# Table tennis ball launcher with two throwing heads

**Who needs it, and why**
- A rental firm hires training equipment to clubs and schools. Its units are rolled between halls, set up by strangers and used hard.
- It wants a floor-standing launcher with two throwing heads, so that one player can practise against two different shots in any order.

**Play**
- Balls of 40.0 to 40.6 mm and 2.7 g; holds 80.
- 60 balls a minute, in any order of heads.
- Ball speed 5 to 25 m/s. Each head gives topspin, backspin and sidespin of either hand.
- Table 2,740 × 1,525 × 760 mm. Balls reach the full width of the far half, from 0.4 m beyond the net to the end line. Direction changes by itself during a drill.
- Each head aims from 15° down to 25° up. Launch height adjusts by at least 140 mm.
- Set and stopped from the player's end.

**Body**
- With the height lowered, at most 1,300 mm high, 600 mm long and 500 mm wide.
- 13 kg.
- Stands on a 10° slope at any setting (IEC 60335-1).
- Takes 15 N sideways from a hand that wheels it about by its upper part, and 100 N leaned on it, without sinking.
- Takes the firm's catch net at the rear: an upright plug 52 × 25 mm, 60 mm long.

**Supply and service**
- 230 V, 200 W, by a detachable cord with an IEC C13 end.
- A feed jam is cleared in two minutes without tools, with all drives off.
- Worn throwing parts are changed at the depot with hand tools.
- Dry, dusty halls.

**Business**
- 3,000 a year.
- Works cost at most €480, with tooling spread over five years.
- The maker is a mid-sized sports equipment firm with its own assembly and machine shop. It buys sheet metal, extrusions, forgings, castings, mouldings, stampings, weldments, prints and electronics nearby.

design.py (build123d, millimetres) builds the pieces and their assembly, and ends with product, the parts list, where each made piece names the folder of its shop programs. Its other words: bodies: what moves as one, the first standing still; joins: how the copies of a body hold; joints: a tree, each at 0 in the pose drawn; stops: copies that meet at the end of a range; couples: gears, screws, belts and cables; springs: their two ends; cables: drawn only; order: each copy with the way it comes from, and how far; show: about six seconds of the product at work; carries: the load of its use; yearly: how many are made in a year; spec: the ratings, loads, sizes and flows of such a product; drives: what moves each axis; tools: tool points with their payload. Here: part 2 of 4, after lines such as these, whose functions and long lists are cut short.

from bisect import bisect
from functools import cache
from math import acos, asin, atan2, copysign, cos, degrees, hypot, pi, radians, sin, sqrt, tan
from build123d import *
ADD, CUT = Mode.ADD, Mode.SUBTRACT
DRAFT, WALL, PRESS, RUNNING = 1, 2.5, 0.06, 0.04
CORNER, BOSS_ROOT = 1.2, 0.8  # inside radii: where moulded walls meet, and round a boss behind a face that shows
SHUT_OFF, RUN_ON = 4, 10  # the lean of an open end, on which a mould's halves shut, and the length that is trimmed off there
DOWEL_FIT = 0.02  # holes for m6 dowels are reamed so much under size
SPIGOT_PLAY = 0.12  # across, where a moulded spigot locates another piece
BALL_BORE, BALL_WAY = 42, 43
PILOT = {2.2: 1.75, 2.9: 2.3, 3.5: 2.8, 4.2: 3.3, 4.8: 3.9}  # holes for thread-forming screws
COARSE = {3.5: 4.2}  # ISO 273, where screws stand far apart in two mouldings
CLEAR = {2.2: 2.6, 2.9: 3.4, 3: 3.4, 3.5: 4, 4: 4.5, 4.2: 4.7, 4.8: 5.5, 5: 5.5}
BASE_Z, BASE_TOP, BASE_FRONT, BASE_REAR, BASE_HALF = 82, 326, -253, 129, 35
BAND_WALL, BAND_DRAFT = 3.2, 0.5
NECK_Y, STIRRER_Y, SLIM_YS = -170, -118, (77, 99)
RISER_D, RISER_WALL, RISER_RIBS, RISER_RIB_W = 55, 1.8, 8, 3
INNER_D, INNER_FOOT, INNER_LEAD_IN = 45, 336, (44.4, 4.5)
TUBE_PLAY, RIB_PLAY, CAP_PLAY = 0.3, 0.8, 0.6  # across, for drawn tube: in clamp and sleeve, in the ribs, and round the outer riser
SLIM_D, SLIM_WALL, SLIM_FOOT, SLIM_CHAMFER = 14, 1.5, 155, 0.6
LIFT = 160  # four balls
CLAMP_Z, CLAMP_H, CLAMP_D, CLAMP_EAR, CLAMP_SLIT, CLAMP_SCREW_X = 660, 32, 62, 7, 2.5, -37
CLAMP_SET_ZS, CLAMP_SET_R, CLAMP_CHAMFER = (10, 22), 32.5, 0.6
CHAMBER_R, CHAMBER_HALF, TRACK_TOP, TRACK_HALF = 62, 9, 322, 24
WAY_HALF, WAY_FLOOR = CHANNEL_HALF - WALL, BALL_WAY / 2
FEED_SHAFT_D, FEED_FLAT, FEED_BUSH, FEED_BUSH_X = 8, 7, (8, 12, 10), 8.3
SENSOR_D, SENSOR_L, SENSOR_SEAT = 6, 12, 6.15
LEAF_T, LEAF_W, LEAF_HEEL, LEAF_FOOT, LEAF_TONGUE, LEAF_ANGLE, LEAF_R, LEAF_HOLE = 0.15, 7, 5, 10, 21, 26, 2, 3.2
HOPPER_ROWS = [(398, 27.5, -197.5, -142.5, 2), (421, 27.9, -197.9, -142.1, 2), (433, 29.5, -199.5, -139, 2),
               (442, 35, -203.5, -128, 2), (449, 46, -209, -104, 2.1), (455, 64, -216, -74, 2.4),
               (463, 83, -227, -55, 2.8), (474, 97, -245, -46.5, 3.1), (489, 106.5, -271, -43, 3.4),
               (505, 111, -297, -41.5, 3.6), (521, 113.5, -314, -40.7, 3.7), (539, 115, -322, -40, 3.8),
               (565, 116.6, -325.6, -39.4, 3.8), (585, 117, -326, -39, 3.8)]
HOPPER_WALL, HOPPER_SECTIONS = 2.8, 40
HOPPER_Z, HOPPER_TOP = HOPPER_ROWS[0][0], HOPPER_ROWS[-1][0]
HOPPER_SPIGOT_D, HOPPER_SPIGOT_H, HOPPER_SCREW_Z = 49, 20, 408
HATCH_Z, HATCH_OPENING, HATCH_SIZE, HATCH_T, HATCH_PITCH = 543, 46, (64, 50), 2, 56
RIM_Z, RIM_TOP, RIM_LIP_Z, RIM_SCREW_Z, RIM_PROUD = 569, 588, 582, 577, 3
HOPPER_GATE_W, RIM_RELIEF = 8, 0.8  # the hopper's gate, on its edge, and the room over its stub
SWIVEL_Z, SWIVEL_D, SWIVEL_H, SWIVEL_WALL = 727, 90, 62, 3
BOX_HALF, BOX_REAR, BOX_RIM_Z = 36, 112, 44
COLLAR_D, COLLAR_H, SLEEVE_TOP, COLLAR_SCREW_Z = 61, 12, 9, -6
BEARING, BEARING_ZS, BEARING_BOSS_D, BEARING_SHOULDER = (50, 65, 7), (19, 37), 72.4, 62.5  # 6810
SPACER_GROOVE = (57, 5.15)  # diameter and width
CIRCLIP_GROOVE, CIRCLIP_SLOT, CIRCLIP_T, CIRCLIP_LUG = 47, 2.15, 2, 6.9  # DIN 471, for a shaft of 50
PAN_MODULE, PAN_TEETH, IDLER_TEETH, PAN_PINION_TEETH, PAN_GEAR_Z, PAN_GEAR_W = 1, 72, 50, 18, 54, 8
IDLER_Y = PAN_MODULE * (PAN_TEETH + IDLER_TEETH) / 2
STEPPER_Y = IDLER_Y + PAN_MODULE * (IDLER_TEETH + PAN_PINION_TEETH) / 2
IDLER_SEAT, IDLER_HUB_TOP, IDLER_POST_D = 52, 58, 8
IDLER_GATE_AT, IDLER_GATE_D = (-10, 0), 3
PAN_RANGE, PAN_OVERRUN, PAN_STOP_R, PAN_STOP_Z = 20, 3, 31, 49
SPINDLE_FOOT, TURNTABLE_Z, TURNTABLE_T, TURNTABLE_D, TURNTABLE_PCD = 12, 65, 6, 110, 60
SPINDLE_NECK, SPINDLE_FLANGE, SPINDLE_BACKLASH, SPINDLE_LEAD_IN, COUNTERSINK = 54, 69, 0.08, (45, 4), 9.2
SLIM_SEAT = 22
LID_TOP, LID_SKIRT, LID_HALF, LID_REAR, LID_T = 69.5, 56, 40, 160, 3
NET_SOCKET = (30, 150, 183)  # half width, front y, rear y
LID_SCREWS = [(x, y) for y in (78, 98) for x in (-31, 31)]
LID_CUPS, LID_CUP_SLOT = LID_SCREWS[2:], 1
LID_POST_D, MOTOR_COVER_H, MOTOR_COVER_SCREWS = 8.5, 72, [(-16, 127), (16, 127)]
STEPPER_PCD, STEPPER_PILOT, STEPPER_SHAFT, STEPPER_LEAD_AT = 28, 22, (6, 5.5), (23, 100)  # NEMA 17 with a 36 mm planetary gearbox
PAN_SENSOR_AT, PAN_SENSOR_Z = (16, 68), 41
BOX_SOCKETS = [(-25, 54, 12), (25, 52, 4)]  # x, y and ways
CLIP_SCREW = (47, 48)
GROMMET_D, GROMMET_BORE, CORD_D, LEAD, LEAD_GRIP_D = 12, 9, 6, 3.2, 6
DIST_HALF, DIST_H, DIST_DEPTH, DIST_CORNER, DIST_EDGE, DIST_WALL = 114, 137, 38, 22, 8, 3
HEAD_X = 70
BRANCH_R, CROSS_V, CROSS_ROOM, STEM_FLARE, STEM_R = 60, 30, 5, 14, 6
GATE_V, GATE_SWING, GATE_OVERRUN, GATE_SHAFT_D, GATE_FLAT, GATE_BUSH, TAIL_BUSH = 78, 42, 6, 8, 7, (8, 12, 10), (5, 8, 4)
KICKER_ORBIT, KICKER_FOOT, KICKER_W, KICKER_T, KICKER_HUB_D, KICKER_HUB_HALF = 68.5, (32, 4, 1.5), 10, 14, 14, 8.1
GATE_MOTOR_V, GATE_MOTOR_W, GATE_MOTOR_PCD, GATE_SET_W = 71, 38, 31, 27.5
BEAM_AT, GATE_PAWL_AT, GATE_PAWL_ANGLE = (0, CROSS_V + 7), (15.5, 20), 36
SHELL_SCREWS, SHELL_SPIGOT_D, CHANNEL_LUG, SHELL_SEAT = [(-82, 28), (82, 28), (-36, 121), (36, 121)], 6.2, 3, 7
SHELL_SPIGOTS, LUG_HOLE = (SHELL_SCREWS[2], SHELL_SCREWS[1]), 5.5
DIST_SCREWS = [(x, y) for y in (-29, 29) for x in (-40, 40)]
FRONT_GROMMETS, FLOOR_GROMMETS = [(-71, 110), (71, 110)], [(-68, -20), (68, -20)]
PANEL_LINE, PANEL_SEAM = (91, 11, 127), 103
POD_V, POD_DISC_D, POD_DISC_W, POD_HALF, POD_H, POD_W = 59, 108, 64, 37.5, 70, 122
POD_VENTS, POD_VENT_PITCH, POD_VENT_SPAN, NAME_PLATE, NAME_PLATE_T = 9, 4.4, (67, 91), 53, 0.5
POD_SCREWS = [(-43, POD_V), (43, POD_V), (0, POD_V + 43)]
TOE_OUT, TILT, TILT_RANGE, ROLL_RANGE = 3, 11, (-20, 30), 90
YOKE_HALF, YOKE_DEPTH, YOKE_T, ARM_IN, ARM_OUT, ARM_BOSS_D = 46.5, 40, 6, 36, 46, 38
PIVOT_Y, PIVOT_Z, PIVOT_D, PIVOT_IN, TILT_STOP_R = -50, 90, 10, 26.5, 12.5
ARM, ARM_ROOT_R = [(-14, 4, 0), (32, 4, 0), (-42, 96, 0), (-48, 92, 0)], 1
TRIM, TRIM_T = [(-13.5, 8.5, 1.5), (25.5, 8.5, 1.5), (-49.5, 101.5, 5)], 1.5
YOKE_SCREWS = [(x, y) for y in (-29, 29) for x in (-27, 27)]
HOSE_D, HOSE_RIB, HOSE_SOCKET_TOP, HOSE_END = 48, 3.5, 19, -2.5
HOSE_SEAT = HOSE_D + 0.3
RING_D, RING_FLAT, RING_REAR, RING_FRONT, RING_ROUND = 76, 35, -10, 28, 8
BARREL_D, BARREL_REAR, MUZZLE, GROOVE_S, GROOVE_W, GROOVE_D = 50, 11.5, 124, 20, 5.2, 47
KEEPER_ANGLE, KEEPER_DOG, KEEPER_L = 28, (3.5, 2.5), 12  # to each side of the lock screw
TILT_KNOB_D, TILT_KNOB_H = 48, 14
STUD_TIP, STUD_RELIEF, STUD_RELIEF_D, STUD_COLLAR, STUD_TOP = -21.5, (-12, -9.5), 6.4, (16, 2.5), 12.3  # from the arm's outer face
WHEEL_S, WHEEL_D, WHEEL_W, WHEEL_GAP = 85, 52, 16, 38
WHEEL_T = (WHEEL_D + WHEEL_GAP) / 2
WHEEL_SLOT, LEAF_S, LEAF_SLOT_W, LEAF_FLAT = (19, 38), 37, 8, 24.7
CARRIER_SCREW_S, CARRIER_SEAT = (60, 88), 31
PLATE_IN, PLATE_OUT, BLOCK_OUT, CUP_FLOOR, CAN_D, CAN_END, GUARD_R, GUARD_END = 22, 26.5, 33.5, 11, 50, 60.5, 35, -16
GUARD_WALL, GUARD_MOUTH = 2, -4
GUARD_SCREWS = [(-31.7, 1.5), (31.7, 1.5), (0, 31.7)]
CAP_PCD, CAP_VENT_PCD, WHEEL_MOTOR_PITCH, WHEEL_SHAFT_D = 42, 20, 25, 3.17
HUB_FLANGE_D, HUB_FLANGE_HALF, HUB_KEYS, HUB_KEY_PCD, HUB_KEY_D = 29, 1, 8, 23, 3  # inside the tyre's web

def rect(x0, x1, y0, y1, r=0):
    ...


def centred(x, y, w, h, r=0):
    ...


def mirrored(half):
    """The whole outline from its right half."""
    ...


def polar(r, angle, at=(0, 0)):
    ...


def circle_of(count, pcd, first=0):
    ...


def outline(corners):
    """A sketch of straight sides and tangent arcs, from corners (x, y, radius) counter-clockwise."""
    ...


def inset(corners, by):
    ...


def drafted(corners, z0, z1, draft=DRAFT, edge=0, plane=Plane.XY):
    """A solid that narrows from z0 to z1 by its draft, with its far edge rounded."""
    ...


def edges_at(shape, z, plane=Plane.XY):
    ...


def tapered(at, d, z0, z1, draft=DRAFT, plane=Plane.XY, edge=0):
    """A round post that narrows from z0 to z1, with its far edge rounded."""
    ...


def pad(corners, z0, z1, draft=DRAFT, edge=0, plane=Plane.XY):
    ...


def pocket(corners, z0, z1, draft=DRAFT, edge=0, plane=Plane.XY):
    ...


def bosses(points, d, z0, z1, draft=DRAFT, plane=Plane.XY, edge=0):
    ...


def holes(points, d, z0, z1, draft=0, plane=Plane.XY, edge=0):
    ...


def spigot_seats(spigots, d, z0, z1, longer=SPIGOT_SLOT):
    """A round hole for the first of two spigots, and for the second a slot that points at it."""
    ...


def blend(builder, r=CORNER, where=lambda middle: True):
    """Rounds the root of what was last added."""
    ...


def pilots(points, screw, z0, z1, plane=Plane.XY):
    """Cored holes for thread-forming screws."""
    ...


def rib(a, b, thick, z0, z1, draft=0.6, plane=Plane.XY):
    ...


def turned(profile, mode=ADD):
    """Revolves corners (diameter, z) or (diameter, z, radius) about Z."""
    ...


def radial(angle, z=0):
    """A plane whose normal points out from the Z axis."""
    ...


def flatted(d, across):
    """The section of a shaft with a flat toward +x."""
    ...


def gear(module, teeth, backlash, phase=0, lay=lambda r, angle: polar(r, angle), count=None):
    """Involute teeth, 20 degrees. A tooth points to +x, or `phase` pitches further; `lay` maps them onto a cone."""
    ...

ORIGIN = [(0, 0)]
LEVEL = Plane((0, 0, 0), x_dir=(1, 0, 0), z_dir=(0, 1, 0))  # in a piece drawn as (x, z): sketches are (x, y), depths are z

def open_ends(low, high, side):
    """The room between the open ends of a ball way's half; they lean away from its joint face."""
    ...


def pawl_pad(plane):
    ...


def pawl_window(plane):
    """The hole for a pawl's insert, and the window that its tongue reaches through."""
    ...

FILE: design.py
# ---------------------------------------------------------------- hopper

def hopper_row(z):
    """Half width, front, rear and fullness at a height, on curves through the rows that never overshoot."""
    rows = HOPPER_ROWS
    rates = [[(v - u) / (b[0] - a[0]) for u, v in zip(a, b)] for a, b in zip(rows, rows[1:])]
    slopes = [rates[0], *[[2 * p * q / (p + q) if p * q > 0 else 0 for p, q in zip(a, b)] for a, b in zip(rates, rates[1:])], rates[-1]]
    k = min(max(bisect([row[0] for row in rows], z) - 1, 0), len(rows) - 2)
    h = rows[k + 1][0] - rows[k][0]
    t = (z - rows[k][0]) / h
    return [(1 + 2 * t) * (1 - t) ** 2 * a + t * (1 - t) ** 2 * h * p + t * t * (3 - 2 * t) * b + t * t * (t - 1) * h * q
            for a, b, p, q in zip(rows[k], rows[k + 1], slopes[k], slopes[k + 1])][1:]


def oval(z, half, front, rear, n):
    """A superellipse: n = 2 is a circle, 4 a square with full corners."""
    points = []
    for k in range(40):
        c, s = polar(1, 9 * k + 90)
        r = (abs(c) ** n + abs(s) ** n) ** (-1 / n)
        points.append((half * r * c, (front + rear) / 2 + (rear - front) / 2 * r * s, z))
    return Face(Wire([Edge.make_spline(points, periodic=True, parameters=list(range(41)))]))


@cache
def hopper_body(wall=0):
    """A loft through sections along the bowl's side, closer toward its ends, less a wall."""
    heights = [HOPPER_Z + (HOPPER_TOP - HOPPER_Z) * k / 400 for k in range(401)]
    run, rows = [0], [hopper_row(z) for z in heights]
    for a, b in zip(rows, rows[1:]):
        run.append(run[-1] + hypot(heights[1] - heights[0], b[0] - a[0]))
    sections = []
    for k in range(HOPPER_SECTIONS):
        share = k / (HOPPER_SECTIONS - 1)
        along = run[-1] * (share - 0.11 * sin(2 * pi * share))
        i = min(bisect(run, along), 400)
        z = heights[i - 1] + (heights[i] - heights[i - 1]) * (along - run[i - 1]) / (run[i] - run[i - 1])
        near = [(hopper_row(max(z - wall * sin(radians(a)), HOPPER_Z)), wall * cos(radians(a))) for a in range(0, 91, 5)]
        sections.append(oval(z, min(r[0] - d for r, d in near), max(r[1] + d for r, d in near), min(r[2] - d for r, d in near),
                             hopper_row(z - wall)[3] if k else 2))
    with BuildPart() as body:
        loft(sections)
    return body.part


HOPPER_HALF, HOPPER_FRONT, HOPPER_REAR, HOPPER_N = HOPPER_ROWS[-1][1:]
HOPPER_Y = (HOPPER_FRONT + HOPPER_REAR) / 2
RIM_SCREWS = [(angle, HOPPER_HALF if angle % 180 == 0 else HOPPER_REAR - HOPPER_Y) for angle in (0, 90, 180, 270)]  # direction, distance


def rim_screw_plane(angle):
    return Plane((0, HOPPER_Y, RIM_SCREW_Z), x_dir=(0, 0, 1), z_dir=(*polar(1, angle), 0))


HATCH = Plane((hopper_row(HATCH_Z)[0] + 0.03, HOPPER_Y, HATCH_Z), x_dir=(0, 1, 0), z_dir=(2, 0, hopper_row(HATCH_Z - 1)[0] - hopper_row(HATCH_Z + 1)[0]))
HATCH_SCREWS = [(side * HATCH_PITCH / 2, 0) for side in (-1, 1)]


def hatch_way():
    """The square opening in the right wall."""
    return drafted(centred(HOPPER_Y, HATCH_Z, HATCH_OPENING + 1, HATCH_OPENING + 1, 2.5), HOPPER_HALF + 28, HOPPER_HALF - 9, plane=Plane.YZ)


@cache
def make_hopper_hatch():
    """A blanking cover, bolted on from outside."""
    with BuildPart() as hatch:
        pad(centred(0, 0, *HATCH_SIZE, 4), 0, HATCH_T, edge=0.8)
        pad(centred(0, 0, HATCH_OPENING - 1, HATCH_OPENING - 1, 2), 0, -1)
        rib((-15, 0), (15, 0), 2, HATCH_T, HATCH_T + 5)
        holes(HATCH_SCREWS, CLEAR[3], 0, HATCH_T)
    return hatch.part


@cache
def make_hopper(drilled=True):
    with BuildPart() as hopper:
        add(hopper_body())
        add(hopper_body(HOPPER_WALL), mode=CUT)
        add(hatch_way(), mode=CUT)
        if drilled:
            holes([(0, STIRRER_Y)], FEED_SHAFT_D + 1, 430, 460)
            holes([(HOPPER_SCREW_Z, 0)], CLEAR[3], NECK_Y - 20, NECK_Y - 30, plane=Plane.ZX)
            for angle, reach in RIM_SCREWS:
                holes(ORIGIN, CLEAR[3], reach - 5, reach + 1, plane=rim_screw_plane(angle))
            holes(HATCH_SCREWS, CLEAR[3], 1, -5, plane=HATCH)
    return hopper.part


def rim_layer(*steps):
    """A solid through ovals (height, growth over the hopper's edge)."""
    ovals = [oval(z, HOPPER_HALF + by, HOPPER_FRONT - by, HOPPER_REAR + by, HOPPER_N).outer_wire() for z, by in steps]
    return Solid.make_loft(ovals, ruled=True)


@cache
def make_hopper_rim(drilled=True):
    """An inverted channel that caps the bowl's edge. A pocket on each side clears the bowl's gate, whichever way round it is put on."""
    lip = -HOPPER_WALL - 0.3
    with BuildPart() as rim:
        add(rim_layer((RIM_Z, RIM_PROUD), (RIM_TOP - 3, RIM_PROUD - 0.3), (RIM_TOP - 1.5, RIM_PROUD - 0.7), (RIM_TOP - 0.4, RIM_PROUD - 1.8), (RIM_TOP, 0)))
        add(rim_layer((RIM_Z, 0.3), (HOPPER_TOP, 0.1)) - rim_layer((RIM_LIP_Z, lip), (HOPPER_TOP, lip + 0.15)), mode=CUT)
        for side in (-1, 1):
            pocket(centred(side * (HOPPER_HALF - HOPPER_WALL / 2), HOPPER_Y, HOPPER_WALL, HOPPER_GATE_W + 6, 0.5), HOPPER_TOP, HOPPER_TOP + RIM_RELIEF)
        add(rim_layer((RIM_LIP_Z, lip - 2.5), (RIM_TOP - 2, lip - 2.3), (RIM_TOP - 0.6, lip - 1.7), (RIM_TOP, lip - 0.3)), mode=CUT)
        if drilled:
            for angle, reach in RIM_SCREWS:
                holes(ORIGIN, CLEAR[3], reach - 1, reach + 5, plane=rim_screw_plane(angle))
    return rim.part


NECK_H, NECK_SHOULDER = HOPPER_Z + HOPPER_SPIGOT_H - BASE_TOP, HOPPER_Z - BASE_TOP


@cache
def make_hopper_neck():
    with BuildPart() as neck:
        turned([(BALL_WAY, 0), (RISER_D - 1, 0), (RISER_D, 0.5), (RISER_D, NECK_SHOULDER), (HOPPER_SPIGOT_D, NECK_SHOULDER),
                (HOPPER_SPIGOT_D, NECK_H - 0.5),
                (HOPPER_SPIGOT_D - 1, NECK_H), (BALL_WAY + 4, NECK_H), (BALL_WAY, NECK_H - 5)])
        holes(ORIGIN, 3, 18, 28, plane=radial(-90, HOPPER_SCREW_Z - BASE_TOP))
    return neck.part


# ---------------------------------------------------------------- column

OUTER_L, INNER_L = CLAMP_Z + CLAMP_H / 2 - BASE_TOP, SWIVEL_Z + SLEEVE_TOP - INNER_FOOT
SLEEVE_L, SLIM_L = SWIVEL_Z + SLEEVE_TOP - CLAMP_Z - CLAMP_H, SWIVEL_Z + SLIM_SEAT - SLIM_FOOT
SLEEVE_SIZES, CLAMP_BORE, CLAMP_SEAT = (RISER_D - 0.05, INNER_D + TUBE_PLAY), INNER_D + TUBE_PLAY, RISER_D + CAP_PLAY
CLAMP_SEAT_AT = (0, -CAP_PLAY / 2)  # toward the set screw, which so pushes the outer riser in line with the bore
LIFT_STOP_Z = BASE_TOP - BAND_WALL - 0.25 - 2.75 - LIFT


@cache
def make_outer_riser():
    """An extrusion whose inner ribs guide both the balls and the inner riser."""
    with BuildPart() as riser:
        with BuildSketch():
            Circle(RISER_D / 2)
            Circle(RISER_D / 2 - RISER_WALL, mode=CUT)
            with PolarLocations((INNER_D + RIB_PLAY) / 2, RISER_RIBS):
                Rectangle(3.5, RISER_RIB_W, align=(Align.MIN, Align.CENTER))
        extrude(amount=OUTER_L)
    return riser.part


@cache
def make_inner_riser():
    """Its foot is a funnel for the rising balls."""
    mouth, deep = INNER_LEAD_IN
    with BuildPart() as riser:
        turned([(mouth, 0), (INNER_D, 0), (INNER_D, INNER_L), (BALL_BORE, INNER_L), (BALL_BORE, deep)])
    return riser.part


@cache
def make_riser_sleeve():
    """Bonded on the inner riser: the swivel housing's spigot, and the lower stop."""
    d, bore = SLEEVE_SIZES
    with BuildPart() as sleeve:
        turned([(bore + 1, 0), (d, 0), (d, SLEEVE_L - 0.6), (d - 1.2, SLEEVE_L), (bore + 1, SLEEVE_L), (bore, SLEEVE_L - 0.5), (bore, 0.5)])
        holes(ORIGIN, 4, 20, 30, plane=radial(0, SLEEVE_L - SLEEVE_TOP + COLLAR_SCREW_Z))
    return sleeve.part


@cache
def make_slim_tube():
    """The front one takes the lift's stop screw, the rear one the harness."""
    bore, c = SLIM_D - 2 * SLIM_WALL, SLIM_CHAMFER
    with BuildPart() as tube:
        turned([(bore, 0), (SLIM_D - 2 * c, 0), (SLIM_D, c), (SLIM_D, SLIM_L), (bore + 2 * c, SLIM_L), (bore, SLIM_L - c)])
        holes(ORIGIN, 3, -10, 10, plane=radial(0, LIFT_STOP_Z - SLIM_FOOT))
    return tube.part


@cache
def clamp_section(bore=CLAMP_BORE):
    """A collar with an ear, and two lobes on its front that form a dovetail for the catch net's pole."""
    with BuildSketch() as section:
        Circle(CLAMP_D / 2)
        add(outline(rect(CLAMP_SCREW_X - 6, -20, -CLAMP_EAR, CLAMP_EAR, 1.5)))
        add(outline(mirrored([(12, -CLAMP_SET_R, 1), (10, -42, 2), (19, -42, 6), (19, -15, 0)])))
        Circle(bore / 2, mode=CUT)
    return section.sketch


@cache
def make_height_clamp():
    """Its lower half caps the outer riser, with play and a set screw, and its upper half grips the inner one.
    There a nylon-tipped screw drags, so that the column doesn't drop when the clamp is slack."""
    c = CLAMP_CHAMFER
    with BuildPart() as clamp:
        extrude(clamp_section(), CLAMP_H, dir=(0, 0, 1))
        holes([CLAMP_SEAT_AT], CLAMP_SEAT, 0, CLAMP_H / 2)
        holes([CLAMP_SEAT_AT], CLAMP_SEAT + 2 * c, 0, c, 45)
        holes(ORIGIN, CLAMP_BORE + 2 * c, CLAMP_H, CLAMP_H - c, 45)
        pocket(rect(-50, 0, -CLAMP_SLIT / 2, CLAMP_SLIT / 2), 0, CLAMP_H, 0)
        holes([(CLAMP_H / 2, CLAMP_SCREW_X)], CLEAR[5], -CLAMP_EAR, 0, plane=Plane.ZX)
        holes([(CLAMP_H / 2, CLAMP_SCREW_X)], 5, 0, CLAMP_EAR, plane=Plane.ZX)
        holes([(0, z) for z in CLAMP_SET_ZS], 4, 0, CLAMP_SET_R, plane=Plane.XZ)
    return clamp.part


# ---------------------------------------------------------------- swivel unit

BEARING_TOP, BEARING_SEAT = BEARING_ZS[1] + BEARING[2], BEARING[1] - 0.04
STOP_ANGLE = PAN_RANGE + PAN_OVERRUN + degrees(asin(4.5 / PAN_STOP_R))
PAN_STOPS = [polar(PAN_STOP_R, -90 + side * STOP_ANGLE) for side in (-1, 1)]
TURNTABLE_SCREWS = circle_of(4, TURNTABLE_PCD, 45)
SPACER_SCREW_Z = (BEARING_ZS[0] + BEARING_TOP) / 2
NUT_BLOCK, NUT_CORE, NUT_POCKET = rect(33.5, 43.5, -7.2, 7.2), rect(35, 42, -4.9, 4.9, 1), rect(37, 41.95, -4.2, 4.2)  # round a trapped M5 nut
NUT_TRAPS, NUT_CORE_UNDER = [(-90, PAN_STOP_Z), (0, SPACER_SCREW_Z)], 7.4  # direction and height of the stop screw and the spacer screw


def socket_opening(ways, at=(0, 0)):
    return centred(*at, 8, 1.5 * ways + 3, 0.5)


def swivel_body(wall=0, edge=0):
    with BuildPart() as body:
        bosses(ORIGIN, SWIVEL_D + 1 - 2 * wall, SWIVEL_H, wall, 0.6, edge=edge)
        pad(inset(rect(-BOX_HALF, BOX_HALF, 0, BOX_REAR, 8), wall), SWIVEL_H, wall, 0.6, edge)
    return body.part


@cache
def make_swivel_housing(machined=True):
    """The pan bearings' housing, with the gear box behind it."""
    seat, floor, idler = BEARING_SEAT - (0 if machined else 0.4), SWIVEL_WALL, [(0, IDLER_Y)]
    slims, ledge = [(0, y) for y in SLIM_YS], SLEEVE_TOP + WALL
    with BuildPart() as housing:
        add(swivel_body())
        pad(rect(-BOX_HALF - 1, BOX_HALF + 1, 34, BOX_REAR + 1, 9), SWIVEL_H, BOX_RIM_Z, 0.6)
        add(swivel_body(SWIVEL_WALL, CORNER), mode=CUT)
        bosses(ORIGIN, BEARING_BOSS_D, floor - 1, BEARING_TOP, 0.6)
        blend(housing)
        bosses(ORIGIN, COLLAR_D, 0, -COLLAR_H)
        for angle in (-150, -30):
            rib(polar(34, angle), polar(43.5, angle), 2.4, floor - 1, BEARING_TOP - 6)
        for angle, z in NUT_TRAPS:
            plane = Plane.XY.rotated((0, 0, angle))
            pad(NUT_BLOCK, floor - 1, z + 4.3, 0.6, plane=plane)
            pocket(NUT_CORE, 0, z - NUT_CORE_UNDER, 0.6, plane=plane)
            pocket(NUT_POCKET, z + 4.3, z - 4.7, 0.55, plane=plane)
        bosses(slims, SLIM_D + 6, floor - 1, SLIM_SEAT + WALL, 0.6)
        bosses(idler, 12, floor - 1, IDLER_SEAT, 0.6)
        rib((0, IDLER_Y + 3), (0, SLIM_YS[0] - 7), 7.5, floor - 1, SLIM_SEAT + WALL - 0.5)
        rib((0, SLIM_YS[1]), (0, BOX_REAR - 2), SLIM_D, floor - 1, SLIM_SEAT + WALL - 0.5)
        bosses(idler, IDLER_POST_D, IDLER_SEAT, IDLER_HUB_TOP + 0.2, 0)
        bosses([PAN_SENSOR_AT], 10.5, floor - 1, PAN_SENSOR_Z + 6, 0.6)
        bosses(LID_SCREWS, LID_POST_D, floor - 1, LID_TOP - LID_T, 0.6)
        holes(ORIGIN, RISER_D + 0.75, -COLLAR_H, SLEEVE_TOP, 0.55, edge=0.7)
        holes(ORIGIN, BALL_WAY + 1, SLEEVE_TOP, ledge)
        holes(ORIGIN, BEARING_SHOULDER, BEARING_ZS[0], ledge, 1, edge=CORNER)
        holes(ORIGIN, seat, BEARING_TOP, BEARING_ZS[0], 0 if machined else 0.55)
        holes(ORIGIN, BEARING[1] + 1.2, BEARING_TOP, BEARING_TOP - 2, 30)
        turned([(COLLAR_D + 0.4, 0), (COLLAR_D + 5.6, 0), (COLLAR_D + 5, SLEEVE_TOP, 0.9), (COLLAR_D + 0.9, SLEEVE_TOP, 0.9)], CUT)
        holes(slims, SLIM_D + 0.45, 0, SLIM_SEAT, 0.52)
        holes(slims, SLIM_D - 2 * SLIM_WALL, SLIM_SEAT, SLIM_SEAT + WALL)
        holes(idler, 6.8, 0, 42, 0.8)
        pilots(idler, 3.5, IDLER_HUB_TOP + 1, 45)
        holes([PAN_SENSOR_AT], 5.6, 0, PAN_SENSOR_Z, 0.6)
        holes([PAN_SENSOR_AT], SENSOR_SEAT, PAN_SENSOR_Z + 6, PAN_SENSOR_Z)
        holes(LID_SCREWS, 5, 0, 52, 0.6)
        pilots(LID_SCREWS, 2.9, LID_TOP - LID_T, 55)
        for x, y, ways in BOX_SOCKETS:
            pocket(inset(socket_opening(ways, (x, y)), -0.1), 0, floor, 0)
        if machined:
            for angle, z in NUT_TRAPS:
                holes(ORIGIN, CLEAR[5], 30, 48, plane=radial(angle, z))
            holes(ORIGIN, CLEAR[4], 25, 32, plane=radial(0, COLLAR_SCREW_Z))
            holes([CLIP_SCREW], CLEAR[2.2], -BOX_HALF - 2, -BOX_HALF + 5, plane=Plane.YZ)
    return housing.part


@cache
def make_spindle():
    """The hollow pan shaft, with its gear cut on the flange."""
    journal, groove, top, (mouth, deep) = BEARING[0], BEARING_ZS[0] - CIRCLIP_SLOT, PAN_GEAR_Z + PAN_GEAR_W, SPINDLE_LEAD_IN
    with BuildPart() as spindle:
        turned([(mouth, SPINDLE_FOOT), (journal - 1, SPINDLE_FOOT), (journal, SPINDLE_FOOT + 0.5), (journal, groove), (CIRCLIP_GROOVE, groove),
                (CIRCLIP_GROOVE, BEARING_ZS[0]), (journal, BEARING_ZS[0]), (journal, BEARING_TOP), (SPINDLE_NECK, BEARING_TOP), (SPINDLE_NECK, PAN_GEAR_Z),
                (SPINDLE_FLANGE, PAN_GEAR_Z), (SPINDLE_FLANGE, TURNTABLE_Z), (BALL_BORE, TURNTABLE_Z), (BALL_BORE, SPINDLE_FOOT + deep)])
        extrude(Plane.XY.offset(PAN_GEAR_Z) * gear(PAN_MODULE, PAN_TEETH, SPINDLE_BACKLASH), PAN_GEAR_W, dir=(0, 0, 1))
        holes(ORIGIN, BALL_BORE, PAN_GEAR_Z, top)
        holes(TURNTABLE_SCREWS, 4, PAN_GEAR_Z, TURNTABLE_Z)
        holes(PAN_STOPS, 4 - DOWEL_FIT, PAN_GEAR_Z, TURNTABLE_Z)
    return spindle.part


SPACER = (BEARING[0] + 3, BEARING[1] - 3.5, BEARING[1] - 0.2, BEARING_ZS[1] - BEARING_ZS[0] - BEARING[2])  # bore, end reliefs, diameter, length


@cache
def make_bearing_spacer():
    """Between the outer rings. A screw through the housing stands in its groove, so that the robot can be lifted by its distributor."""
    (bore, relief, d, length), (floor, wide) = SPACER, SPACER_GROOVE
    low, high = (length - wide) / 2, (length + wide) / 2
    with BuildPart() as spacer:
        turned([(relief, 0), (d, 0), (d, low), (floor, low), (floor, high), (d, high), (d, length), (relief, length), (relief, length - 1),
                (bore, length - 1), (bore, 1), (relief, 1)])
    return spacer.part


@cache
def make_turntable(drilled=True):
    with BuildPart() as table:
        with BuildSketch():
            Circle(TURNTABLE_D / 2)
            Circle(BALL_WAY / 2, mode=CUT)
        extrude(amount=TURNTABLE_T)
        if drilled:
            holes(DIST_SCREWS, CLEAR[2.9], 0, TURNTABLE_T)
            with Locations([(*at, TURNTABLE_T) for at in TURNTABLE_SCREWS]):
                CounterSinkHole(CLEAR[4] / 2, COUNTERSINK / 2, counter_sink_angle=90)
    return table.part


@cache
def make_pan_idler():
    """The home sensor looks through the hole in its web."""
    top = PAN_GEAR_Z + PAN_GEAR_W
    with BuildPart() as idler:
        extrude(Plane.XY.offset(PAN_GEAR_Z) * gear(PAN_MODULE, IDLER_TEETH, 0.1), PAN_GEAR_W, dir=(0, 0, 1))
        holes(ORIGIN, PAN_MODULE * IDLER_TEETH - 7.5, top, PAN_GEAR_Z + 3, 2)
        bosses(ORIGIN, 13.5, PAN_GEAR_Z + 1, IDLER_HUB_TOP)
        bosses(ORIGIN, 12, PAN_GEAR_Z, IDLER_SEAT)
        bosses([IDLER_GATE_AT], IDLER_GATE_D, PAN_GEAR_Z, IDLER_SEAT, 5)  # takes the gate, clear of post and sensor
        holes(ORIGIN, IDLER_POST_D + 0.2, IDLER_SEAT, top)
        holes([(PAN_SENSOR_AT[0], PAN_SENSOR_AT[1] - IDLER_Y)], 4, PAN_GEAR_Z, top)
    return idler.part


@cache
def make_pan_pinion():
    top = PAN_GEAR_Z + PAN_GEAR_W
    with BuildPart() as pinion:
        extrude(Plane.XY.offset(PAN_GEAR_Z) * gear(PAN_MODULE, PAN_PINION_TEETH, 0.1, phase=0.5), PAN_GEAR_W, dir=(0, 0, 1))
        bosses(ORIGIN, 11, top, top + 3)
        extrude(flatted(*[size - PRESS for size in STEPPER_SHAFT]), LID_TOP, dir=(0, 0, 1), mode=CUT)
    return pinion.part


LID = rect(-LID_HALF, LID_HALF, 30, LID_REAR, 6)
NET = rect(-NET_SOCKET[0], NET_SOCKET[0], *NET_SOCKET[1:], 3)
STEPPER_SCREWS = [(x, y + STEPPER_Y) for x, y in circle_of(4, STEPPER_PCD, 45)]


@cache
def make_swivel_lid():
    """Carries the stepper, and ends in the socket for the catch net's frame. Two cups, one of them slotted, locate it on the housing's posts."""
    under = LID_TOP - LID_T
    post = LID_POST_D - 2 * (under - 2.5 - SWIVEL_WALL + 1) * tan(radians(0.6))
    with BuildPart() as lid:
        pad(LID, LID_SKIRT, LID_TOP, edge=1.5)
        pocket(inset(LID, WALL), LID_SKIRT, under, edge=CORNER)
        pad(NET, LID_SKIRT, LID_TOP, 0.6)
        blend(lid, where=lambda at: at.Y < LID_REAR - 2 and LID_SKIRT + 1 < at.Z < under + 1)
        pad(NET, LID_SKIRT, 1, 0.6)
        pocket([(x, y, CORNER + 0.8) for x, y, _ in inset(NET, SWIVEL_WALL - 0.2)], LID_TOP, 1 + SWIVEL_WALL, 0.6, CORNER)
        holes(ORIGIN, TURNTABLE_D + 5, LID_TOP, LID_SKIRT, SHUT_OFF)
        bosses(LID_CUPS, post + 3.8, under, under - 2.5)
        spigot_seats(LID_CUPS, post + SPIGOT_PLAY, under - 2.5, under, LID_CUP_SLOT)
        holes([(0, STEPPER_Y)], STEPPER_PILOT + SPIGOT_PLAY, under, LID_TOP)
        holes(STEPPER_SCREWS + LID_SCREWS + MOTOR_COVER_SCREWS, CLEAR[3], under, LID_TOP)
        holes([STEPPER_LEAD_AT], 6, under, LID_TOP)
    return lid.part


def motor_cover_body(wall=0):
    with BuildPart() as body:
        pad(inset(rect(-37.5, 37.5, 66, 150, 6), wall), 0, 10 - wall, edge=3.5 - wall)
        pad(inset(rect(-31, 31, 69, 143, 7), wall), 0, MOTOR_COVER_H - wall, edge=5 - wall)
    return body.part


@cache
def make_motor_cover():
    """Over the pan stepper."""
    with BuildPart() as cover:
        add(motor_cover_body())
        add(motor_cover_body(WALL), mode=CUT)
        bosses(MOTOR_COVER_SCREWS, 9.4, MOTOR_COVER_H - 2, 0, 0.6)
        pilots(MOTOR_COVER_SCREWS, 2.9, 0, 12)
        holes(MOTOR_COVER_SCREWS, 5.8, MOTOR_COVER_H, 15, 0.6)
        with BuildSketch(Plane.XY.offset(MOTOR_COVER_H)):
            with Locations((0, STEPPER_Y + 4)), GridLocations(0, 5.5, 1, 7):
                SlotOverall(36, 2.6)
        extrude(amount=-WALL - 0.5, mode=CUT)
    return cover.part


# ---------------------------------------------------------------- distributor

CHANNEL_SPAN = (DIST_WALL + 0.2, DIST_H - DIST_WALL - 0.2)
GATE_AT, GATE_MOTOR_SCREWS = (0, GATE_V), [(side * GATE_MOTOR_PCD / 2, GATE_MOTOR_V) for side in (-1, 1)]


def yoke_plan(side):
    return Pos(side * HEAD_X, 0) * Rot(Z=side * TOE_OUT)


YOKE_HOLES = [tuple((yoke_plan(side) * Pos(*at)).position)[:2] for side in (-1, 1) for at in YOKE_SCREWS]


GATE_PAWLS = [Plane((side * GATE_PAWL_AT[0], GATE_PAWL_AT[1], 0), x_dir=(*polar(1, 90 - side * (90 - GATE_PAWL_ANGLE)), 0), z_dir=(0, 0, -1))
              for side in (-1, 1)]
GATE_BUSH_W = KICKER_HUB_HALF + 0.2
GATE_BUSH_SEAT, TAIL_BUSH_SEAT = GATE_BUSH[1] - PRESS, TAIL_BUSH[1] - 0.04  # as tight as polycarbonate bears


def way_outline(low, high):
    """A U with the stem under its middle. Over the stem the ceiling is raised, so that a ball may stop high."""
    outer, flare = BRANCH_R + WAY_HALF, radians(STEM_FLARE)
    floor = lambda x: CROSS_V + BRANCH_R - outer / cos(flare) + (x - HEAD_X + BRANCH_R) * tan(flare)
    return mirrored([(WAY_HALF, low, 0), (WAY_HALF, floor(WAY_HALF), STEM_R), (HEAD_X + WAY_HALF, floor(HEAD_X + WAY_HALF), outer),
                     (HEAD_X + WAY_HALF, high, 0), (HEAD_X - WAY_HALF, high, 0), (HEAD_X - WAY_HALF, CROSS_V + WAY_HALF + CROSS_ROOM, BRANCH_R - WAY_HALF)])


def kicker_room():
    """A fan from the gate's axis down into the ball's way; its sides are the kicker's hard stops."""
    stop = GATE_SWING + GATE_OVERRUN
    apex = (0, GATE_V + KICKER_W / 2 / sin(radians(stop)))
    return mirrored([(*polar(KICKER_ORBIT, stop - 90, apex), 0), (*apex, 0)])

def channel_body(side, wall):
    """Stem and both branches, run on past their ends, and the kicker's room, plus a wall."""
    with BuildPart() as body:
        pad(inset(way_outline(-RUN_ON, DIST_H + RUN_ON), -wall), 0, side * (WAY_FLOOR + wall), edge=CORNER + wall)
        pad(inset(kicker_room(), -wall), 0, side * (CHAMBER_HALF + wall), edge=CORNER + wall)
        if wall == WALL:
            blend(body, where=lambda at: side * at.Z > 1)
        bosses([GATE_AT], KICKER_HUB_D + 2 + 2 * wall, 0, side * (CHAMBER_HALF + wall), edge=CORNER)
    return body.part


def channel_half(side):
    """Half of the U-channel. The front one carries the gate's motor, the rear one a pawl for each branch."""
    tail_floor = -GATE_BUSH_W - TAIL_BUSH[2]
    with BuildPart() as channel:
        add(channel_body(side, WALL) & open_ends(*CHANNEL_SPAN, side))
        for x, y in SHELL_SCREWS:
            rib((x, y), (x * 0.85, y + 10) if y < DIST_H / 2 else (x * 1.4, y), 9, 0, side * CHANNEL_LUG, 1)
        bosses(SHELL_SCREWS, 12, 0, side * CHANNEL_LUG)
        bosses([BEAM_AT], SENSOR_D + 4.5, side * WAY_FLOOR, side * (WAY_FLOOR + 6))
        if side > 0:
            bosses([GATE_AT], GATE_BUSH[1] + 5, CHAMBER_HALF, GATE_BUSH_W + GATE_BUSH[2] - 0.3)
            bosses(GATE_MOTOR_SCREWS, 12.8, 0, GATE_MOTOR_W, 0.6)
        else:
            bosses([GATE_AT], TAIL_BUSH[1] + 5, -CHAMBER_HALF, tail_floor - 2)
            for plane in GATE_PAWLS:
                pawl_pad(plane)
        add(channel_body(side, 0), mode=CUT)
        holes(SHELL_SCREWS, LUG_HOLE, 0, side * CHANNEL_LUG)
        spigot_seats(SHELL_SPIGOTS, SHELL_SPIGOT_D + SPIGOT_PLAY, 0, side * CHANNEL_LUG)
        holes([BEAM_AT], SENSOR_SEAT, side * WAY_FLOOR, side * (WAY_FLOOR + 6))
        if side > 0:
            holes([GATE_AT], GATE_BUSH_SEAT, 0, GATE_MOTOR_W)
            holes(GATE_MOTOR_SCREWS, 8.2, 0, GATE_MOTOR_W - 3, 0.6)
            holes(GATE_MOTOR_SCREWS, CLEAR[3], 0, GATE_MOTOR_W)
        else:
            holes([GATE_AT], TAIL_BUSH_SEAT, 0, tail_floor)
            holes([GATE_AT], TAIL_BUSH[0] + 0.8, 0, tail_floor - 2)
            for plane in GATE_PAWLS:
                pawl_window(plane)
    return channel.part


@cache
def make_front_channel():
    return channel_half(1)


@cache
def make_rear_channel():
    return channel_half(-1)


@cache
def make_gate_kicker():
    """The feeder stops when the top ball's crown cuts the beam, while that ball still sits in the stem's mouth."""
    half, (foot_l, foot_t, toe_r) = KICKER_T / 2, KICKER_FOOT
    sole, instep = -KICKER_ORBIT - foot_t / 2, -KICKER_ORBIT + foot_t / 2
    with BuildPart() as kicker:
        pad(mirrored([(foot_l / 2, sole, toe_r), (foot_l / 2, instep, toe_r), (KICKER_W / 2, instep, CORNER), (KICKER_W / 2, 0, 0)]), -half, half)
        bosses(ORIGIN, KICKER_HUB_D, -half, KICKER_HUB_HALF)
        bosses(ORIGIN, KICKER_HUB_D - 2, -half, -KICKER_HUB_HALF)
        pocket(rect(WALL - KICKER_W / 2, KICKER_W / 2 - WALL, sole + WALL, -KICKER_HUB_D / 2 - 0.5, 1), half, 3 - half)
        extrude(Rot(Z=90) * flatted(GATE_SHAFT_D - RUNNING - PRESS, GATE_FLAT - PRESS), KICKER_HUB_HALF, both=True, mode=CUT)
    return kicker.part


# Tail, step, shoulder, head, its diameter, and the floor of the motor's socket
GATE_SHAFT = (0.3 - GATE_BUSH_W - TAIL_BUSH[2], -KICKER_HUB_HALF, GATE_BUSH_W + GATE_BUSH[2] + 0.2, GATE_MOTOR_W - 5.7, 13, GATE_MOTOR_W - 15.3)


@cache
def make_gate_shaft():
    tail, step, shoulder, head, d, floor = GATE_SHAFT
    pin, stem = TAIL_BUSH[0] - RUNNING, GATE_SHAFT_D - RUNNING
    with BuildPart() as shaft:
        turned([(0, tail), (pin - 0.8, tail), (pin, tail + 0.4), (pin, step), (stem - 1, step), (stem, step + 0.5), (stem, shoulder), (d, shoulder),
                (d, head), (6, head), (6, floor), (5.8, floor), (5.8, floor - 0.55), (0, floor - 1.6)])
        pocket(rect(GATE_FLAT - stem / 2, 6, -6, 6), step, KICKER_HUB_HALF, 0)
        holes(ORIGIN, 3, 0, d, plane=radial(0, GATE_SET_W))
    return shaft.part


def shell_body(side, wall=0):
    """Top and floor are flat outside, for the yokes and the turntable; the rest has draft."""
    depth = DIST_DEPTH - wall
    lean = depth * tan(radians(DRAFT))
    rise = lean * 0.6 * bool(wall)
    shape = lambda x, y: outline([(-x, y, DIST_CORNER - wall), (x, y, DIST_CORNER - wall), (x, DIST_H - y, 0), (-x, DIST_H - y, 0)])
    with BuildPart() as body:
        loft([shape(DIST_HALF - wall, wall), Pos(0, 0, side * depth) * shape(DIST_HALF - wall - lean, wall + rise)], ruled=True)
        fillet([e for e in edges_at(body.part, side * depth) if e.center().Y < DIST_H - wall - 2], DIST_EDGE - wall)
        if wall == DIST_WALL:
            fillet([e for e in body.edges() if e.center().Y > DIST_H - wall - 1 and abs(e.center().Z) > 1], CORNER)
    return body.part


def shell_holes(side):
    """The screws of the turntable and of the yokes that go into this half."""
    return [[at for at in points if at[1] * side < 0] for points in (DIST_SCREWS, YOKE_HOLES)]


def shell(side):
    inside = side * (DIST_DEPTH - DIST_WALL + 0.5)
    floor_holes, top_holes = shell_holes(side)
    with BuildPart() as half:
        add(shell_body(side))
        add(shell_body(side, DIST_WALL), mode=CUT)
        for x, _ in floor_holes:  # pads and bosses
            pad(centred(x, 4.6, 5.2, 4, 1.5), inside, side * (TRACK_HALF + 0.3))
        for x, _ in top_holes:
            pad(centred(x, DIST_H - 4.3, 5.2, 4.6, 1.5), inside, side * (TRACK_HALF + 0.3))
        bosses(SHELL_SCREWS, 9.4 if side > 0 else 13, inside, side * CHANNEL_LUG)
        blend(half, BOSS_ROOT)
        holes(ORIGIN, BALL_WAY + 2, 0, 2 * DIST_WALL, 1, plane=LEVEL)
        holes([(-HEAD_X, 0), (HEAD_X, 0)], BALL_WAY + 2, DIST_H, DIST_H - 1.5 * DIST_WALL, 1, plane=LEVEL)
        holes(floor_holes, PILOT[2.9], 0, 8, plane=LEVEL)
        holes(top_holes, PILOT[2.9], DIST_H, DIST_H - 8, plane=LEVEL)
        if side > 0:
            bosses(SHELL_SPIGOTS, SHELL_SPIGOT_D, CHANNEL_LUG, -CHANNEL_LUG - 1, 0.5)  # they locate both channel halves and the rear shell
            holes(SHELL_SPIGOTS, 3.7, -CHANNEL_LUG - 1, CHANNEL_LUG, 0.55)
            pilots(SHELL_SCREWS, 3.5, CHANNEL_LUG, DIST_DEPTH - DIST_WALL)
            holes(FLOOR_GROMMETS, GROMMET_D, 0, 1.5 * DIST_WALL, plane=LEVEL)
            holes(FRONT_GROMMETS, GROMMET_D, DIST_DEPTH, DIST_DEPTH - 2 * DIST_WALL)
            holes(POD_SCREWS, CLEAR[2.9], DIST_DEPTH, DIST_DEPTH - 2 * DIST_WALL)
            pocket(centred(0, GATE_MOTOR_V - 3, 46, 52, 10), DIST_DEPTH, DIST_DEPTH - 2 * DIST_WALL)
            line = rect(-PANEL_LINE[0], PANEL_LINE[0], *PANEL_LINE[1:], 12)
            extrude(Plane.XY.offset(DIST_DEPTH) * (outline(line) - outline(inset(line, 1.2))), 0.5, dir=(0, 0, -1), mode=CUT)
            edge = DIST_HALF - PANEL_SEAM
            seam = [(-PANEL_SEAM, edge - 2, DIST_CORNER - edge), (PANEL_SEAM, edge - 2, DIST_CORNER - edge), (PANEL_SEAM, 2 * DIST_H, 0), (-PANEL_SEAM, 2 * DIST_H, 0)]
            extrude(Plane.XY.offset(DIST_DEPTH) * (outline(seam) - outline(inset(seam, 0.8))), 0.4, dir=(0, 0, -1), mode=CUT)
        else:
            holes(SHELL_SCREWS, 8.4, -DIST_DEPTH, -SHELL_SEAT, 1)
            spigot_seats(SHELL_SPIGOTS, SHELL_SPIGOT_D, -CHANNEL_LUG, -CHANNEL_LUG - 1.3)
            holes(SHELL_SCREWS, COARSE[3.5], -CHANNEL_LUG, -SHELL_SEAT)
    return half.part


@cache
def make_front_shell():
    return shell(1)


@cache
def make_rear_shell():
    return shell(-1)


def pod_body(wall=0):
    with BuildPart() as body:
        bosses([(0, POD_V)], POD_DISC_D - 2 * wall, DIST_DEPTH, POD_DISC_W - wall, 3)
        fillet(edges_at(body.part, POD_DISC_W - wall), 3 - wall)
        pad(inset(centred(0, POD_V, 2 * POD_HALF, POD_H, 7), wall), POD_DISC_W - 8, POD_W - wall, edge=3 - wall)
        if not wall:
            blend(body, 1)
        pad(inset(rect(-19, 19, POD_V - 48, POD_V, 5), wall), POD_DISC_W - 8, POD_W - 3 - wall, edge=3 - wall)
        if not wall:
            blend(body, 1)
    return body.part


def pod_vents():
    with BuildSketch(Plane.YZ) as vents:
        with Locations((POD_V, sum(POD_VENT_SPAN) / 2)), GridLocations(POD_VENT_PITCH, 0, POD_VENTS, 1):
            SlotOverall(POD_VENT_SPAN[1] - POD_VENT_SPAN[0], 2, rotation=90)
    return vents.sketch


@cache
def make_pod():
    """The vented cover of the gate motor."""
    with BuildPart() as pod:
        add(pod_body())
        add(pod_body(WALL), mode=CUT)
        bosses(POD_SCREWS, 7.5, POD_DISC_W - 2, DIST_DEPTH, 0.6)
        pilots(POD_SCREWS, 2.9, DIST_DEPTH, POD_DISC_W - 4)
        extrude(pod_vents(), POD_HALF + 1, both=True, mode=CUT)
    return pod.part


@cache
def make_name_plate():
    with BuildPart() as plate:
        with BuildSketch():
            RectangleRounded(NAME_PLATE, NAME_PLATE, 5)
        extrude(amount=NAME_PLATE_T)
    return plate.part


# ---------------------------------------------------------------- yokes and heads

PIVOT = (PIVOT_Y, PIVOT_Z)
YOKE = rect(-YOKE_HALF, YOKE_HALF, -YOKE_DEPTH, YOKE_DEPTH, 8)
LOCK_X = (ARM_IN + ARM_OUT) / 2
LOCKS = [(-LOCK_X, PIVOT_Y), (LOCK_X, PIVOT_Y)]
ARM_FOOT = ARM_IN - (PIVOT_Z - YOKE_T) * tan(radians(0.6))
ARM_CORES = [centred(side * 41, 7, 5, 36, 1) for side in (-1, 1)]
BETWEEN_ARMS = [(-ARM_FOOT, YOKE_T, 0), (ARM_FOOT, YOKE_T, 0), (2 * ARM_IN - ARM_FOOT, 2 * PIVOT_Z - YOKE_T, 0),
                (ARM_FOOT - 2 * ARM_IN, 2 * PIVOT_Z - YOKE_T, 0)]
FORK_MOUTH = mirrored([(ARM_IN + 2.4, PIVOT_Y - 20, 0), (ARM_IN - 0.6, PIVOT_Y - 10, 0)])  # leads the ring's washers in


def boss_core(side, floor):
    """The hollow round a pivot, which leaves a rib for the lock screw."""
    with BuildPart() as core:
        with BuildSketch(Plane.YZ.offset(side * ARM_OUT)) as section:
            with Locations(PIVOT):
                Circle(ARM_BOSS_D / 2 - 3)
                Circle(PIVOT_D / 2 + 3, mode=CUT)
                Rectangle(9, ARM_BOSS_D, align=(Align.CENTER, Align.MIN), mode=CUT)
            fillet(section.vertices().filter_by(lambda corner: corner.Y > PIVOT_Z + 1), CORNER + 0.3)
        extrude(amount=ARM_OUT - floor, dir=(-side, 0, 0))
        fillet(edges_at(core.part, side * floor, Plane.YZ), CORNER)
    return core.part


@cache
def make_yoke(drilled=True):
    """A lid with the hose's socket and two leaning arms, cored from outside under their trims."""
    web = ARM_IN + 3
    with BuildPart() as yoke:
        pad(YOKE, 0, YOKE_T)
        for side in (-1, 1):
            pocket([(side * ARM_FOOT, YOKE_T, 0), (side * 50, YOKE_T - 0.4, 0), (side * 50, YOKE_T + 1, 0)][::side], -50, 50, 0, plane=Plane.XZ)
            pad(ARM, side * (ARM_IN - 2), side * ARM_OUT, plane=Plane.YZ)
            bosses([PIVOT], ARM_BOSS_D, side * (ARM_IN - 2), side * ARM_OUT, plane=Plane.YZ)
        pocket([(x, z, ARM_ROOT_R if z == YOKE_T else 0) for x, z, _ in BETWEEN_ARMS], -80, 80, 0, plane=Plane.XZ)
        pocket(BETWEEN_ARMS, -ARM[0][0], 80, 0, plane=Plane.XZ)  # the roots' blends end where the arms overhang
        pocket(FORK_MOUTH, PIVOT_Z + ARM_BOSS_D / 2, PIVOT_Z - ARM_BOSS_D / 2, 0.6)
        bosses(ORIGIN, HOSE_D + 6, YOKE_T - 1, HOSE_SOCKET_TOP)
        blend(yoke)
        pocket(inset(YOKE, WALL), 0, YOKE_T - 3, edge=CORNER)
        for corners in ARM_CORES:
            pocket(corners, 0, YOKE_T + 1.3, edge=0.8)
        bosses(ORIGIN, BALL_WAY + 6, YOKE_T - 2, 0)
        blend(yoke)
        bosses(YOKE_SCREWS, 10, YOKE_T - 2, 0)
        blend(yoke)
        holes(ORIGIN, BALL_WAY + 0.4, 0, YOKE_T, 1)
        holes(ORIGIN, HOSE_D + 0.25, HOSE_SOCKET_TOP, YOKE_T, 0.55)
        holes(YOKE_SCREWS, 6.4, YOKE_T, 3)
        holes(YOKE_SCREWS, CLEAR[2.9], 0, 3)
        for side in (-1, 1):
            pocket(inset(TRIM, -0.2), side * ARM_OUT, side * (ARM_OUT - 1), plane=Plane.YZ)
            pocket([(y, z, max(r, CORNER + 0.3)) for y, z, r in inset(TRIM, 1.5)], side * ARM_OUT, side * web, edge=CORNER, plane=Plane.YZ)
            add(boss_core(side, web), mode=CUT)
        with BuildSketch(Plane.YZ):  # the tilt stops
            with BuildLine() as arc:
                CenterArc(PIVOT, TILT_STOP_R, 181 - TILT_RANGE[1], TILT_RANGE[1] - TILT_RANGE[0] - 2)
            SlotArc(arc.line.edge(), 4.4)
        extrude(amount=ARM_OUT, both=True, mode=CUT)
        holes([PIVOT], PIVOT_D + 0.15, -ARM_OUT, ARM_OUT, plane=Plane.YZ)
        holes(LOCKS, 3.9, PIVOT_Z + ARM_BOSS_D / 2, PIVOT_Z + PIVOT_D / 2 + 1.5, 0.55)
        if drilled:
            holes(LOCKS, 5, PIVOT_Z + ARM_BOSS_D / 2, PIVOT_Z)
    return yoke.part


@cache
def make_arm_trim():
    with BuildPart() as trim:
        extrude(outline(TRIM), TRIM_T, dir=(0, 0, 1))
    return trim.part


WASHER, WASHER_T, WASHER_RECESS = (PIVOT_D + 0.6, 18), 2, (18.2, 0.8)


@cache
def make_friction_washer():
    """Rubber, drawn free: it lies in a recess of the ring, and the arm squeezes it."""
    with BuildPart() as washer:
        with BuildSketch():
            Circle(WASHER[1] / 2)
            Circle(WASHER[0] / 2, mode=CUT)
        extrude(amount=WASHER_T)
    return washer.part


RING_BORE = BARREL_D + 0.05
KEEPERS, KEEPER_TIP = [-90 + side * KEEPER_ANGLE for side in (-1, 1)], GROOVE_D / 2 + 0.2


def tilt_ring(knob_side):
    """Pivots in the yoke, on the knob's stud and a dowel; the hose enters its rear, the barrel turns in its front."""
    with BuildPart() as ring:
        turned([(HOSE_SEAT + 2, RING_REAR), (RING_D, RING_REAR, RING_ROUND), (RING_D, RING_FRONT - 2), (RING_D - 4, RING_FRONT),
                (RING_BORE + 1, RING_FRONT),
                (RING_BORE, RING_FRONT - 0.5), (RING_BORE, BARREL_REAR - 0.3), (BALL_WAY, BARREL_REAR - 0.3), (BALL_WAY, HOSE_END), (HOSE_SEAT, HOSE_END),
                (HOSE_SEAT, RING_REAR + 1)])
        for side in (-1, 1):
            pocket(centred(side * (RING_FLAT + 5), 0, 10, RING_D), RING_REAR, RING_FRONT, 0)
            holes(ORIGIN, WASHER_RECESS[0], side * RING_FLAT, side * (RING_FLAT - WASHER_RECESS[1]), plane=Plane.YZ)
        holes(ORIGIN, 8, 0, knob_side * RING_FLAT, plane=Plane.YZ)
        holes(ORIGIN, PIVOT_D - DOWEL_FIT, 0, -knob_side * RING_FLAT, plane=Plane.YZ)
        holes([(0, TILT_STOP_R)], 4 - DOWEL_FIT, -RING_FLAT, RING_FLAT, plane=Plane.YZ)
        for angle in (-90, *KEEPERS):
            holes(ORIGIN, 5, 20, RING_D / 2, plane=radial(angle, GROOVE_S))
    return ring.part


@cache
def make_left_tilt_ring():
    return tilt_ring(-1)


@cache
def make_right_tilt_ring():
    return tilt_ring(1)


@cache
def make_tilt_stud():
    """Knurled into the knob. Screwed into the ring, its collar squeezes the arm against the friction washer."""
    (near, far), (collar, thick), shank = STUD_RELIEF, STUD_COLLAR, PIVOT_D - RUNNING
    with BuildPart() as stud:
        turned([(0, STUD_TIP), (STUD_RELIEF_D, STUD_TIP), (8, STUD_TIP + 0.8), (8, near), (STUD_RELIEF_D, near), (STUD_RELIEF_D, far), (shank, far),
                (shank, 0), (collar, 0), (collar, thick), (PIVOT_D, thick), (PIVOT_D, STUD_TOP - 0.5), (PIVOT_D - 1, STUD_TOP), (0, STUD_TOP)])
    return stud.part


KNOB_SEAT = (PIVOT_D - PRESS, STUD_COLLAR[1] - 1, TILT_KNOB_H - WALL)  # diameter, mouth, floor


@cache
def make_tilt_knob(bored=True):
    d, h, (seat, hub, floor) = TILT_KNOB_D, TILT_KNOB_H, KNOB_SEAT
    with BuildPart() as knob:
        turned([(d - 4.4, 0), (d, 0), (d - 0.6, h, 1.5), (d - 5, h), (d - 5.2, h - 0.5), (0, h - 0.5), (0, hub), (PIVOT_D + 4.4, hub),
                (PIVOT_D + 4.8, floor, CORNER), (d - 4.8, floor, CORNER)])
        holes(ORIGIN, seat if bored else seat - 0.3, hub, floor, 0 if bored else 0.6)
    return knob.part


ROLL_STOP_ANGLE = KEEPER_ANGLE + ROLL_RANGE + degrees(atan2(KEEPER_DOG[0] / 2, KEEPER_TIP) + asin(1.5 / KEEPER_TIP))
ROLL_STOPS = [-90 + side * ROLL_STOP_ANGLE for side in (-1, 1)]
SLOT = centred(WHEEL_S, 0, WHEEL_SLOT[1], WHEEL_SLOT[0], 3.5)
LEAF_SLOT = rect(LEAF_S + LEAF_FOOT - 3.5, WHEEL_S, -LEAF_SLOT_W / 2, LEAF_SLOT_W / 2, 3.5)
LEAF_SEAT = rect(LEAF_S - LEAF_HEEL - 3, WHEEL_S, -5, 5, 3.5)


@cache
def make_barrel():
    """Two slots let the wheels in. Two fixed keepers run in the groove: they hold the barrel in its ring and meet its stop pins.
    The lock screw between them only clamps it."""
    near, far = GROOVE_S - GROOVE_W / 2, GROOVE_S + GROOVE_W / 2
    with BuildPart() as barrel:
        turned([(BALL_BORE, BARREL_REAR), (BARREL_D - 1, BARREL_REAR), (BARREL_D, BARREL_REAR + 0.5), (BARREL_D, near), (GROOVE_D, near), (GROOVE_D, far),
                (BARREL_D, far),
                (BARREL_D, MUZZLE - 0.6), (BARREL_D - 1.2, MUZZLE), (BALL_BORE + 1, MUZZLE), (BALL_BORE, MUZZLE - 0.5)])
        pocket(SLOT, -BARREL_D, BARREL_D, 0, plane=Plane.ZX)
        pocket(LEAF_SLOT, 0, BARREL_D, 0, plane=Plane.ZX)
        pocket(LEAF_SEAT, LEAF_FLAT, BARREL_D, 0, plane=Plane.ZX)
        holes([(LEAF_S, 0)], 3, 0, BARREL_D, plane=Plane.ZX)
        holes([(0, s) for s in CARRIER_SCREW_S], 4, -BARREL_D, BARREL_D, plane=Plane.YZ)
        for angle in ROLL_STOPS:
            holes(ORIGIN, 3 - DOWEL_FIT, 18, BARREL_D, plane=radial(angle, GROOVE_S))
    return barrel.part


CARRIER_SCREWS = [(WHEEL_S - s, -WHEEL_T) for s in CARRIER_SCREW_S]
CAP_SCREWS, MOTOR_FACE = circle_of(4, CAP_PCD), CUP_FLOOR + WALL
WHEEL_MOTOR_SCREWS = circle_of(2, WHEEL_MOTOR_PITCH)
CARRIER_BLOCK = rect(-21, 37, -WHEEL_T - 13.5, -WHEEL_T + 13.5, 2)
CARRIER_PLATE = [(-20.5, -WHEEL_T + 12, 0), (GUARD_R, -WHEEL_T + 12, 0), (GUARD_R, GUARD_R, GUARD_R - 0.5), (-GUARD_R, GUARD_R, GUARD_R - 0.5),
                 (-GUARD_R, -4, 2), (-20.5, -14, 5)]
LEAD_ANGLE, LEAD_W = 68, CAN_END - 3.5


def saddle():
    """The barrel's room, open on one side so that the carrier slides on with its wheel."""
    return [tapered((-WHEEL_T, 0), BARREL_D, -25, 40, 0, Plane.YZ), drafted(rect(-25, 40, -WHEEL_T - 16, -WHEEL_T), 0, BARREL_D / 2, 0)]


@cache
def make_wheel_carrier():
    """A saddle on the barrel, a plate for the guard, and the can that hides the motor. z is the wheel's axis.
    With the cap off, the lead unplugs from the motor and lifts out of its notch."""
    with BuildPart() as carrier:
        pad(CARRIER_PLATE, PLATE_IN, PLATE_OUT)
        pad(CARRIER_BLOCK, PLATE_IN, BLOCK_OUT, edge=1)
        pocket([(x, y, CORNER + 0.4) for x, y, _ in inset(CARRIER_BLOCK, WALL)], PLATE_IN, BLOCK_OUT - WALL, edge=CORNER)
        bosses(CARRIER_SCREWS, 11, BLOCK_OUT - 1, PLATE_IN)
        blend(carrier, BOSS_ROOT)
        add(saddle(), mode=CUT)
        bosses(ORIGIN, CAN_D + 0.6, PLATE_OUT - 1, CAN_END, 0.6)
        blend(carrier, BOSS_ROOT)
        bosses(ORIGIN, 42, PLATE_IN + 1, CUP_FLOOR)
        blend(carrier)
        holes(ORIGIN, CAN_D - 4.4, CAN_END, PLATE_OUT, 0.6, edge=CORNER)
        bosses(CAP_SCREWS, 5.6, PLATE_OUT - 1, CAN_END, 0.6)
        holes(ORIGIN, 36.8, PLATE_OUT, MOTOR_FACE, 1, edge=1)
        holes(ORIGIN, 13.1, CUP_FLOOR, MOTOR_FACE)  # the motor's pilot
        holes(WHEEL_MOTOR_SCREWS, CLEAR[3], CUP_FLOOR, MOTOR_FACE)
        pilots(CAP_SCREWS, 2.2, CAN_END, CAN_END - 9)
        holes(GUARD_SCREWS, CLEAR[2.2], PLATE_IN, PLATE_OUT)
        holes(CARRIER_SCREWS, 8, BLOCK_OUT, CARRIER_SEAT)
        holes(CARRIER_SCREWS, CLEAR[4], PLATE_IN, CARRIER_SEAT)
        holes(ORIGIN, LEAD_GRIP_D, 20, 28, plane=radial(LEAD_ANGLE, LEAD_W))
        pocket(rect(0, LEAD_GRIP_D, -LEAD_GRIP_D / 2, LEAD_GRIP_D / 2), 20, 28, 0, plane=radial(LEAD_ANGLE, LEAD_W))
    return carrier.part


@cache
def make_motor_cap():
    with BuildPart() as cap:
        turned([(0, 0), (CAN_D, 0), (CAN_D - 0.2, WALL, 1), (0, WALL)])
        holes(CAP_SCREWS, CLEAR[2.2], 0, WALL)
        holes(circle_of(4, CAP_VENT_PCD, 30), 3, 0, WALL)
    return cap.part


def guard_body(wall=0, edge=0):
    """A half-round hood, less a wall. Its mouth leans away from the carrier's plate."""
    r = GUARD_R - wall
    hood = drafted([(-r, -RUN_ON, 0), (r, -RUN_ON, 0), (r, r, r - 0.5), (-r, r, r - 0.5)], PLATE_IN, GUARD_END + wall, edge=edge)
    return hood & drafted(rect(-2 * r, 2 * r, GUARD_MOUTH, 2 * r), PLATE_IN, GUARD_END, SHUT_OFF)


@cache
def make_wheel_guard():
    with BuildPart() as guard:
        add(guard_body())
        add(guard_body(GUARD_WALL, GUARD_WALL / 2), mode=CUT)
        bosses(GUARD_SCREWS, 5, GUARD_END + 1, PLATE_IN, 0.55)
        pilots(GUARD_SCREWS, 2.2, PLATE_IN, PLATE_IN - 8)
    return guard.part


HUB_KEY_HOLES = circle_of(HUB_KEYS, HUB_KEY_PCD)
